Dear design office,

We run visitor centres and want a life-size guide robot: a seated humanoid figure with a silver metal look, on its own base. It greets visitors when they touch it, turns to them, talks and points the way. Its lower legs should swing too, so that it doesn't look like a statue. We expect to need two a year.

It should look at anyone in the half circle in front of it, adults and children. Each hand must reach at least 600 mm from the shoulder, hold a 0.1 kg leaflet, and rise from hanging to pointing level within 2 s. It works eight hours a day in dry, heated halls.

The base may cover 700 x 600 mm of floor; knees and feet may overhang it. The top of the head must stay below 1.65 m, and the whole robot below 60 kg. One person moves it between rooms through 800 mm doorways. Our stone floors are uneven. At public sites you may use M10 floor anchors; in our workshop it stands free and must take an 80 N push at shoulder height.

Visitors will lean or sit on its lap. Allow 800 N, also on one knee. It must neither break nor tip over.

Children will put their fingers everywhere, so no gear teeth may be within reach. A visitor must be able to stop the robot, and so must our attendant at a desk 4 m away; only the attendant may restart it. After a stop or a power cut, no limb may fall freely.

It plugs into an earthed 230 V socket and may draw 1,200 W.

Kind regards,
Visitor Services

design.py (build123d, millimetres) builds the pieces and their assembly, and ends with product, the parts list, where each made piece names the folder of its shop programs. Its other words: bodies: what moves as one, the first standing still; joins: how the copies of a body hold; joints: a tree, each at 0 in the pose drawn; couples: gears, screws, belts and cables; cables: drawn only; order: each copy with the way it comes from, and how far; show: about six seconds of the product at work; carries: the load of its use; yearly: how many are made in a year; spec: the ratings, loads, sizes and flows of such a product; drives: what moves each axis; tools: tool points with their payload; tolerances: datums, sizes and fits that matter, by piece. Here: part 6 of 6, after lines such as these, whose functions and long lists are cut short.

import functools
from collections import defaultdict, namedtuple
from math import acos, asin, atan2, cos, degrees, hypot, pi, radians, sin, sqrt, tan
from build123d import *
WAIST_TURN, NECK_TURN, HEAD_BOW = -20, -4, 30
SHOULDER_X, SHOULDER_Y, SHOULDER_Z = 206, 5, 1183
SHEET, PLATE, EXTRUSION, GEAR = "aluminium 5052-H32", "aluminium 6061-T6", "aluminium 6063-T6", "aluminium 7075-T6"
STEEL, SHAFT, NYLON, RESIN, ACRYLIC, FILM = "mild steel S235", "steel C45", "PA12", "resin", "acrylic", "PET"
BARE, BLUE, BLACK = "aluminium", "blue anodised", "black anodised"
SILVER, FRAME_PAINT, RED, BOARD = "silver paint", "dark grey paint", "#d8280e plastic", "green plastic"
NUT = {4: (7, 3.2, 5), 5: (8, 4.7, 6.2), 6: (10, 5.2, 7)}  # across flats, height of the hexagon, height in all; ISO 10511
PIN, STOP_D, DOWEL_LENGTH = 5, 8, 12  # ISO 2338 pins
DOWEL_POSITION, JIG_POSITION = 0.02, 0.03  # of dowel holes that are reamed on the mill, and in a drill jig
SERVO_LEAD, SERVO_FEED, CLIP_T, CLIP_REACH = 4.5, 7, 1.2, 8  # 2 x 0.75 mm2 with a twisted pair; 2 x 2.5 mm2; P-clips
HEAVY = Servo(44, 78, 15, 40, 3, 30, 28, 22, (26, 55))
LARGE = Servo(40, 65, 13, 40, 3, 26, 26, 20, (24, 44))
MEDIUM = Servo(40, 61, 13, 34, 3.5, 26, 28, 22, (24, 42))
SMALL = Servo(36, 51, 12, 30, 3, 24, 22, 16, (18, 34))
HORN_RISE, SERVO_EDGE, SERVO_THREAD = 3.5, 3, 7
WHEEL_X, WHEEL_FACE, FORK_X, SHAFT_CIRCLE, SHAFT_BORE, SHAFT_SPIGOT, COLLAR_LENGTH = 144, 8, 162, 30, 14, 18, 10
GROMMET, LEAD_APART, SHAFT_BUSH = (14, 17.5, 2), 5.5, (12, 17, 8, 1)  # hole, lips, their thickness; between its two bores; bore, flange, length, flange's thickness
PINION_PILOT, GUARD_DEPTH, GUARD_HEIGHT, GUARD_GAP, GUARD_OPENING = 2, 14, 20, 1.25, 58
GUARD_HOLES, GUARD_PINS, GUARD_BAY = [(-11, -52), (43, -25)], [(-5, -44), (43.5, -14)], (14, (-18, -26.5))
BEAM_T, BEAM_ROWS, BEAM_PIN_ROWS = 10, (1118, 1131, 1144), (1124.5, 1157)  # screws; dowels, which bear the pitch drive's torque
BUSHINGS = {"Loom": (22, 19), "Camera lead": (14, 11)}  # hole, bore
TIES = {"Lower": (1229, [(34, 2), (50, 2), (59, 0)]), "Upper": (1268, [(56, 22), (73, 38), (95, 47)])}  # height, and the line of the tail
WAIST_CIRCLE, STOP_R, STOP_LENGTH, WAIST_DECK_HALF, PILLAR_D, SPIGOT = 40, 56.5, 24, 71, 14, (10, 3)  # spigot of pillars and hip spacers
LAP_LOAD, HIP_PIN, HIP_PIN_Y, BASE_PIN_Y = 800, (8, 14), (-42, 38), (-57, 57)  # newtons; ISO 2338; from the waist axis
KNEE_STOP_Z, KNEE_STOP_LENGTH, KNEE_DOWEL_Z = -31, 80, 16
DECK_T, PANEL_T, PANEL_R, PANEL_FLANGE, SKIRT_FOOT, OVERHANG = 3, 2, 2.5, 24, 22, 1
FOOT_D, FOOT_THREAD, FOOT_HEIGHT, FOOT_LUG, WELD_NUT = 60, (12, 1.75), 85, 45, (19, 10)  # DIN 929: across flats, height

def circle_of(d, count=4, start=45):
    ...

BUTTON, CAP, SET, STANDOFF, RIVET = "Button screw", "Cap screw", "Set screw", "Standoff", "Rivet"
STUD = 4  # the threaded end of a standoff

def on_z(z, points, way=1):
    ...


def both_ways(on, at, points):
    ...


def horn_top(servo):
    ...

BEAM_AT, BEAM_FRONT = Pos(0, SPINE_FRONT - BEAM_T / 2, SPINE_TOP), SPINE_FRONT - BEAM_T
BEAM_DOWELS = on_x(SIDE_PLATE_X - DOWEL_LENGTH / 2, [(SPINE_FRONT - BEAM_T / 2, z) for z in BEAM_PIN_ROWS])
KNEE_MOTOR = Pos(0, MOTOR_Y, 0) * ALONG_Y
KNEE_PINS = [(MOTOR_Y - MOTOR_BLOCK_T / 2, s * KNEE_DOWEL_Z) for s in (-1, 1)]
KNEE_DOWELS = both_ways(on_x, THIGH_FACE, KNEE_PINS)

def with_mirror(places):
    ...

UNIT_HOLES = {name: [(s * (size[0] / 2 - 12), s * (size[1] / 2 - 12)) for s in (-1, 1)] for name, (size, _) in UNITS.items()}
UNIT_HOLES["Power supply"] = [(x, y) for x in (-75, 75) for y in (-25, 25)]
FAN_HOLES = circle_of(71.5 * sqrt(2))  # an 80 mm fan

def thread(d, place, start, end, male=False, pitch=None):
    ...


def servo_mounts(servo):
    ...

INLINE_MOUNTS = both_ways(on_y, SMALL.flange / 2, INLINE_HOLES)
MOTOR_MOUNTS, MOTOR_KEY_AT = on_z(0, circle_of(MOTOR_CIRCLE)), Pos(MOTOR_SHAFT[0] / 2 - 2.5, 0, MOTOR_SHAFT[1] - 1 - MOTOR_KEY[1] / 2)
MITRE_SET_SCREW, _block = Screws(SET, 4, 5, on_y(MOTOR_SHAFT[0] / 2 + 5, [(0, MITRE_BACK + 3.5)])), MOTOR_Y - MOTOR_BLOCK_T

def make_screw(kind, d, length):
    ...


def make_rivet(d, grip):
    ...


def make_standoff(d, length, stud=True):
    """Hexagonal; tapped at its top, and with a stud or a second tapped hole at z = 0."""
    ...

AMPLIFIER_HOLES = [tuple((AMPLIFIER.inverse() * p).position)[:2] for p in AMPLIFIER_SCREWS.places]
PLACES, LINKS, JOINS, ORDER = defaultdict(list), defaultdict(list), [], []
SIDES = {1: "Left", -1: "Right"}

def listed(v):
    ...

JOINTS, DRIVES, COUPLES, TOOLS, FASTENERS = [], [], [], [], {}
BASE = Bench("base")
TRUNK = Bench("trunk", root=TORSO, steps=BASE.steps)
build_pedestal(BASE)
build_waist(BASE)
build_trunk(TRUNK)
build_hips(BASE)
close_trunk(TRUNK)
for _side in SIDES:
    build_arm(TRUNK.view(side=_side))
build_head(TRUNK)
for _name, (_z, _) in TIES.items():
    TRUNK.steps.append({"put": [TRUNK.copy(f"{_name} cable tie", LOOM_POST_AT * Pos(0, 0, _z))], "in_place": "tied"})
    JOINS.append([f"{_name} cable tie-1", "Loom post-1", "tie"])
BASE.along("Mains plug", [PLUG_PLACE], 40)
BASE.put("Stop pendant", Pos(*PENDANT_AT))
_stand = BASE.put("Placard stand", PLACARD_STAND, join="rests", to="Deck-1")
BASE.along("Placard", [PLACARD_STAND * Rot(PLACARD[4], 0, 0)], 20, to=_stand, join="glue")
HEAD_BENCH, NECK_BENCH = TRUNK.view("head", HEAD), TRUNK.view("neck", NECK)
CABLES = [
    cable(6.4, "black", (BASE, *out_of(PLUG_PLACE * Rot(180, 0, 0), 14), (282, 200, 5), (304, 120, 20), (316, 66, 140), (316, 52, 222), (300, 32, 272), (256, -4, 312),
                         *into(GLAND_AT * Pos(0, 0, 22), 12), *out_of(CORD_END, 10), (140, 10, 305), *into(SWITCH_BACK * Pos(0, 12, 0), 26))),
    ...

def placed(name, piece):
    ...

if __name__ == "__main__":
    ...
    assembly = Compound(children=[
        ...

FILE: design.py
        *placed("Cap screw M5x65", make_screw(CAP, 5, 65)),  # Cap screw M5x65
        *placed("Cap screw M6x80", make_screw(CAP, 6, 80)),  # Cap screw M6x80
        *placed("Cap screw M8x30", make_screw(CAP, 8, 30)),  # Cap screw M8x30
        *placed("Rivet 3x2", make_rivet(3, 2)),  # Rivet 3x2
        *placed("Rivet 3x5", make_rivet(3, 5)),  # Rivet 3x5
        *placed("Rivet 3x6", make_rivet(3, 6)),  # Rivet 3x6
        *placed("Set screw M4x5", make_screw(SET, 4, 5)),  # Set screw M4x5
        *placed("Set screw M4x6", make_screw(SET, 4, 6)),  # Set screw M4x6
        *placed("Standoff M3x14", make_standoff(3, 14)),  # Standoff M3x14
        *placed("Standoff M3x16", make_standoff(3, 16)),  # Standoff M3x16
        *placed("Standoff M3x19", make_standoff(3, 19)),  # Standoff M3x19
        *placed("Standoff M4x20", make_standoff(4, 20)),  # Standoff M4x20
        *placed("Standoff M4x55", make_standoff(4, 55)),  # Standoff M4x55
    ])


def made(material, finish, *names):
    return {name: {"folder": name.lower().replace(" ", "_"), "material": material, "finish": finish} for name in names}


def bought(what, finish, material, grams, threads=()):
    return {"bought": what, "finish": finish, "material": material, "grams": grams, **({"threads": list(threads)} if threads else {})}


def tapped(d, places, depth, pitch=None):
    return [thread(d, place, 0, -depth, pitch=pitch) for place in places]


def servo_parts(name, servo, what, grams, metal=None):
    return {f"{name} servo case": bought(what, BLACK if metal else "black plastic", metal or "PA6-GF30", grams - 12, tapped(2.5, servo_mounts(servo), SERVO_THREAD)),
            f"{name} servo output": bought(what, "aluminium", PLATE, 12, tapped(2.5, both_ways(on_z, horn_top(servo), circle_of(servo.circle)), 3.4))}


def fastener_part(s):
    if s.kind == STANDOFF:
        return bought(f"hexagon standoff M{s.d} x {s.length}, male and female", "nickel", "brass C360", round(0.006 * (s.d + 2) ** 2 * s.length, 1),
                      [thread(s.d, Location(), 0, -STUD, male=True), thread(s.d, Location(), s.length, s.length - 8)])
    standard = {BUTTON: "ISO7380 M", CAP: "ISO4762 M", SET: "ISO4026 M", RIVET: "RIVET "}[s.kind]
    return {"bought": f"{standard}{s.d}x{s.length:g}", "finish": "aluminium" if s.kind == RIVET else "stainless steel"}


def bearing_parts(size, what, grams=None):
    return {f"Bearing {size} {ring} ring": bought(what, "steel", "bearing steel 100Cr6", round(grams * share, 1)) if grams else {"bought": what} for ring, share in (("outer", 0.65), ("inner", 0.35))}


GEARMOTOR = "brushed DC motor 24 V 60 W with 42 mm gearhead 156:1 and 500-count encoder"
INLINE = "in-line bus servo 18 V, 2.5 N m, 200:1, RS-485"
CASTOR = "swivel castor 50 mm, 40 kg"
FOOT_STUD = [thread(FOOT_THREAD[0], Location(), SKIRT_FOOT, FOOT_HEIGHT, True, FOOT_THREAD[1])]
PIECES = {
    **made(STEEL, FRAME_PAINT, "Chassis", "Chassis rib", "Deck post", "Seat post", "Post cap", "Seat plate"),
    **made(SHEET, BARE, "Deck", "Front skirt", "Left nose skirt", "Right nose skirt", "Left side skirt", "Right side skirt", "Rear skirt", "Seat front panel",
           "Left seat corner panel", "Right seat corner panel", "Left seat side panel", "Right seat side panel", "Seat rear panel", "Seat top", "Pelvis front shell",
           "Pelvis rear shell", "Waist sleeve", "Flank bracket", "Flank", "Board tray", "Collar", "Back plate", "Chest plate", "Chest bracket", "Left neck cheek", "Right neck cheek",
           "Shoulder fork", "Shoulder cap", "Right shoulder cap", "Left upper arm shell", "Right upper arm shell", "Forearm shell", "Wrist fork", "Thigh plate", "Left thigh shell",
           "Right thigh shell", "Shin channel", "Shin shell"),
    **made(EXTRUSION, BARE, "Cleat", "Spine", "Spine angle"),
    **made(ACRYLIC, "clear", "Placard stand"),
    **made(FILM, "clear", "Wrist pane", "Gear pane"),
    **made(ACRYLIC, "black plastic", "Placard"),
    **made("FR4", BOARD, "Power board", "Controller board", "Light board"),
    **made(PLATE, BARE, "Pelvis base", "Pelvis plate", "Waist deck", "Waist pillar", "Waist housing", "Clamp ring", "Waist rotor", "Shoulder beam", "Heart", "Bezel",
           "Neck plate", "Twist spindle", "Inner twist spacer", "Outer twist spacer", "Neck link block", "Neck bar", "Left side plate", "Right side plate", "Shaft collar", "Arm plate", "Arm former", "Cap yoke", "Arm link block", "Elbow bar",
           "Elbow spacer", "Elbow ear", "Cross plate", "Forearm plate", "Wrist block", "Motor block", "Knee former", "Hip former",
           "Hip spacer", "Knee washer", "Upper shin former", "Lower shin former"),
    **made(SHAFT, "blackened steel", "Waist pinion", "Waist wheel", "Shoulder shaft", "Shoulder pinion", "Knee shaft"),
    **made(NYLON, SILVER, "Crotch", "Head shell", "Rear cap", "Ear dome", "Left hand", "Right hand", "Foot"),
    **made(NYLON, "white plastic", "Waist liner"),
    **made(ACRYLIC, RED, "Button lens"),
    **made(PLATE, BLUE, "Twist block", "Shoulder hub", "Horn hub"),
    **made(PLATE, BLACK, "Loom post", "Knee drum", "Left gear guard", "Right gear guard", "Cuff", "Wrist plate"),
    **made(SHEET, BLACK, "Head frame"),
    **made("spring steel", "stainless steel", "Leaflet clip"),
    **made(NYLON, "black paint", "Visor"),
    **made(RESIN, RED, "Brow window"),
    **made(RESIN, "#15120f clear plastic", "Eye band"),
    **made(GEAR, BLACK, "Shoulder wheel", "Wrist spindle"),
    **made(GEAR, BARE, "Knee hub"),
    **servo_parts("Heavy", HEAVY, "brushless bus servo 18 V, 28 N m at stall and 5.6 N m lasting, 350:1, RS-485", 340, PLATE),
    **servo_parts("Large", LARGE, "bus servo 18 V, 14 N m, 273:1, RS-485", 185, PLATE),
    **servo_parts("Medium", MEDIUM, "bus servo 18 V, 8 N m, 200:1, RS-485", 135),
    **servo_parts("Brushless", SMALL, "brushless bus servo 18 V, 8 N m, 353:1, RS-485", 105, PLATE),
    **servo_parts("Small", SMALL, "bus servo 18 V, 3.5 N m, 193:1, RS-485", 72),
    "In-line servo case": bought(INLINE, "black plastic", "PA6-GF30", 68, tapped(2.5, INLINE_MOUNTS, SERVO_THREAD)),
    "In-line servo shaft": bought(INLINE, "steel", SHAFT, 7),
    "Gearmotor": bought(GEARMOTOR, "blackened steel", SHAFT, 900, tapped(4, MOTOR_MOUNTS, 9)),
    "Gearmotor shaft": bought(GEARMOTOR, "steel", SHAFT, 45),
    "Mitre wheel": bought("hardened mitre gear, module 1.5, 24 teeth, hub ground to 20 k6, bore 12 with keyway", "blackened steel", "case-hardening steel 16MnCr5", 52),
    "Mitre pinion": bought("hardened mitre gear, module 1.5, 24 teeth, bore 12 with keyway and set screw", "blackened steel", "case-hardening steel 16MnCr5", 57, tapped(4, MITRE_SET_SCREW.places, 5)),
    "Knee key": bought("parallel key DIN 6885 A 4 x 4 x 12", "steel", SHAFT, 1.4), "Motor key": bought("parallel key DIN 6885 A 4 x 4 x 14", "steel", SHAFT, 1.6),
    "Servo key": bought("parallel key DIN 6885 A 2 x 2 x 12", "steel", SHAFT, 0.4), "Circlip": {**bought("circlip DIN 471 15 x 1", "blackened steel", "spring steel", 0.7), "flexible": True},
    **{name: part for size in ("6001", "6801", "6802", "6803", "6804", "6805") for name, part in bearing_parts(size, f"BEARING {size}").items()},
    **bearing_parts("6704", "thin ball bearing 6704ZZ, 20 x 27 x 4", 6),
    **bearing_parts("6706", "thin ball bearing 6706ZZ, 30 x 37 x 4", 7), **bearing_parts("F6804", "flanged ball bearing F6804ZZ, 20 x 32 x 7", 20),
    **bearing_parts("RB5013", "crossed-roller bearing RB5013UU, 50 x 80 x 13", 270),
    "Levelling foot": bought("rigid levelling foot 60 mm, M12 x 75 with locking patch, non-slip pad", "zinc steel", STEEL, 220, FOOT_STUD),
    "Bolt-down foot": bought("levelling foot 60 mm with a lug for an M10 floor anchor, M12 x 75 with locking patch", "zinc steel", STEEL, 240, FOOT_STUD),
    "Weld nut": bought("hexagon weld nut DIN 929 M12", FRAME_PAINT, STEEL, 14, tapped(FOOT_THREAD[0], [Location()], WELD_NUT[1], FOOT_THREAD[1])),
    "Castor fork": bought(CASTOR, "zinc steel", STEEL, 150), "Castor wheel": bought(CASTOR, "grey plastic", "PA6", 45),
    **{name: bought(what, finish, SHEET, grams, tapped(4, on_z(0, UNIT_HOLES[name], -1), 8)) for name, what, finish, grams in (
        ("Power supply", "enclosed power supply 230 V to 24 V, 1200 W, with fan and terminal cover", "aluminium", 1900), ("Servo converter", "DC converter 24 V to 18 V, 20 A", "aluminium", 480),
        ("Safety relay", "two-channel safety relay 24 V 3 W, with monitored reset, feedback loop and a delayed second output", "yellow paint", 250),
        ("Contactor", "DC contactor 24 V 80 A with mirror contact, coil 4 W", "black paint", 190),
        ("Computer", "fanless computer 24 V 20 W", "black paint", 600), ("Motor driver", "brushed servo driver 24 V 5 A, RS-485, with encoder and home inputs", "black paint", 70))},
    "Amplifier": bought("stereo amplifier module 18 V, 2 x 3 W", "black plastic", "ABS", 25, tapped(3, on_z(0, AMPLIFIER_HOLES, -1), 8)),
    "Speaker": bought("loudspeaker 40 mm, 8 ohm 3 W", "black plastic", "ABS", 30),
    "Camera": bought("USB camera module with microphone, 5 V 1 W", "black plastic", "ABS", 12),
    "Fan": bought("fan 80 mm, 24 V 2 W", "black plastic", "PBT-GF30", 85, tapped(4, on_z(0, FAN_HOLES), 12)),
    "Mains switch": bought("snap-in two-pole mains switch with 8 A fuse and insulating boot, 250 V", "black plastic", "PA6", 35),
    "Stop button": bought("latching emergency stop button 22 mm, two normally closed contacts, 24 V 6 A", "red plastic", "PA6", 60, [thread(22, Location(), 0, -14, True, 1.5)]),
    "Stop button nut": bought("panel nut M22 x 1.5", "black plastic", "PA6", 2, tapped(22, [Location()], 6, 1.5)),
    "Cable gland": bought("cable gland M12 x 1.5 with cord grip", "black plastic", "PA6", 5, [thread(12, Location(), 0, -8, True, 1.5)]),
    "Gland nut": bought("gland nut M12 x 1.5", "black plastic", "PA6", 1, tapped(12, [Location()], 4, 1.5)),
    **{f"{colour} terminal": bought("insulated binding post 24 V 15 A", f"{colour.lower()} plastic", "PA6", 9, [thread(8, Location(), 0, -8, True, 0.75)]) for colour in ("Red", "Black")},
    "Terminal nut": bought("panel nut M8 x 0.75", "nickel", "brass C360", 2, tapped(8, [Location()], 3, 0.75)),
    "Mains plug": bought("earthed mains plug 250 V 16 A", "black plastic", "PVC", 40),
    **{f"{name} cable tie": {**bought("cable tie 4.6 x 120", "black plastic", "PA6", 1), "flexible": True} for name in TIES},
    "Earth lug": bought("serrated ring terminal M4 for earth wire", "tin", "copper", 1),
    "Home switch": bought("inductive proximity switch M5 x 0.5, 1.5 mm, 24 V", "stainless steel", "stainless steel 303", 5, [thread(5, Location(), 0, -30, True, 0.5)]),
    "Switch nut": {"bought": "ISO4035 M5x0.5"},
    "Touch spring": {**bought("touch-key spring with solder base, 10 x 20 free", "nickel", "spring steel", 0.5), "flexible": True},
    **{f"{name} bushing": bought(f"snap bushing for a hole of {hole}", "black plastic", "PA6", 1) for name, (hole, _) in BUSHINGS.items()},
    "Lead grommet": bought(f"split grommet for a hole of {GROMMET[0]}, with two bores of {SERVO_LEAD}", "black rubber", "rubber", 1),
    "Shaft bush": bought(f"flanged nylon bush {SHAFT_BUSH[0]} x {SHAFT_BORE} x {SHAFT_BUSH[2]}", "black plastic", "PA6", 0.5),
    "Stop pendant": bought("switch box with two-channel emergency stop and reset button, 24 V 6 A", "yellow plastic", "PC", 220),
    "Loom seal": bought("pierceable cable entry membrane 80 x 3.5", "black rubber", "rubber", 17),
    "Cable clip": bought("P-clip for a cable of 4.5", "black plastic", "PA6", 0.3),
    "Hip dowel": {"bought": f"ISO2338 {HIP_PIN[0]}x{HIP_PIN[1]}"}, "Long stop pin": {"bought": f"ISO2338 {STOP_D}x{STOP_LENGTH}"}, "Short stop pin": {"bought": "ISO2338 5x10"},
    "Stop bar": {"bought": f"ISO2338 {STOP_D}x{KNEE_STOP_LENGTH}"}, "Dowel": {"bought": f"ISO2338 {PIN}x{DOWEL_LENGTH}"}, "Washer M6": bought("thick washer DIN 7349 M6, 17 x 3", "zinc steel", STEEL, 4.6),
    "Ladder spacer": bought(f"hexagon spacer M3 x {SMALL.flange}, female", "nickel", "brass C360", 4, tapped(3, [Pos(0, 0, SMALL.flange), Rot(180, 0, 0)], 8)),
    "Clinch standoff M3x5": {"bought": "STANDOFF M3x5"}, "Clinch standoff M3x10": {"bought": "STANDOFF M3x10"},
    "Insert M3": {"bought": "INSERT M3x5"}, "Insert M4": {"bought": "INSERT M4x8"},
    **{f"Lock nut M{d}": {"bought": f"ISO10511 M{d}"} for d in NUT},
    **{name: fastener_part(s) for name, s in FASTENERS.items()},
}
PIECES["Head shell"]["inside"] = "black paint"  # keeps the smoked eye band dark


def dowelled(places, position=DOWEL_POSITION):
    """Dowel holes set the gears' mesh and bring their bearings in line: they are held to a close position."""
    return {"general": "ISO 2768-mK", "features": [{"at": listed(p), "position": position} for p in places]}

TOLERANCES = {
    **{f"{word} side plate": dowelled((0, *p) for p in GUARD_PINS + [(BEAM_AT.position.Y - SHOULDER_Y, z - SHOULDER_Z) for z in BEAM_PIN_ROWS]) for word in SIDES.values()},
    "Shoulder beam": dowelled([(BEAM_AT.inverse() * p * Pos(0, 0, 2)).position for p in with_mirror(BEAM_DOWELS)], JIG_POSITION),
    **{f"{word} gear guard": dowelled((side * x, y, GUARD_HEIGHT / 2) for x, y in GUARD_PINS) for side, word in SIDES.items()},
    "Thigh plate": dowelled((0, *p) for p in KNEE_PINS),
    "Motor block": dowelled((KNEE_MOTOR.inverse() * p * Pos(0, 0, 2 - DOWEL_LENGTH)).position for p in KNEE_DOWELS),
    "together": [["Pelvis plate", "Thigh plate"], ["Pelvis plate", "Pelvis base"]],  # their dowel holes are reamed with the pieces screwed up
}

product = {
    "name": "Seated guide humanoid",
    "yearly": 2,
    "pieces": PIECES,
    "bodies": dict(LINKS),
    "joins": JOINS,
    "joints": JOINTS,
    "couples": COUPLES,
    "drives": DRIVES,
    "tools": TOOLS,
    "cables": CABLES,
    "carries": [{"on": [f"{word} thigh shell-1" for word in SIDES.values()], "newtons": LAP_LOAD}],
    "tolerances": TOLERANCES,
    "order": ORDER + BASE.steps,
    "show": [
        {"light": True, "move": {"waist": 20, "neck pitch": -HEAD_BOW, "neck yaw": 4}, "seconds": 1},
        {"move": {"right shoulder pitch": 60, "right shoulder roll": 30, "right elbow": 95, "right arm twist": -25, "right forearm twist": 70, "left knee": -25}, "seconds": 1.2},
        {"move": {"right wrist": 35, "right arm twist": 10, "left knee": 0, "right knee": -40}, "seconds": 0.8},
        {"move": {"right wrist": -35, "right arm twist": -25, "right knee": 0}, "seconds": 0.8},
        {"move": {"waist": 50, "neck yaw": 35, "left shoulder pitch": 75, "left shoulder roll": 30, "left elbow": 20, "left arm twist": -30, "left forearm twist": -60, "left wrist": -20,
                  "right shoulder pitch": 15, "right shoulder roll": 12, "right elbow": 70, "right arm twist": 0, "right wrist": 0}, "seconds": 1.4},
        {"move": {"neck yaw": -10, "neck pitch": -20}, "seconds": 0.8}],
    "spec": {"grams": 47000, "volts": 230, "watts": 1200, "loads": [{"on": "Knee drum-1", "newtons": LAP_LOAD, "way": [0, 0, -1]}]},
}
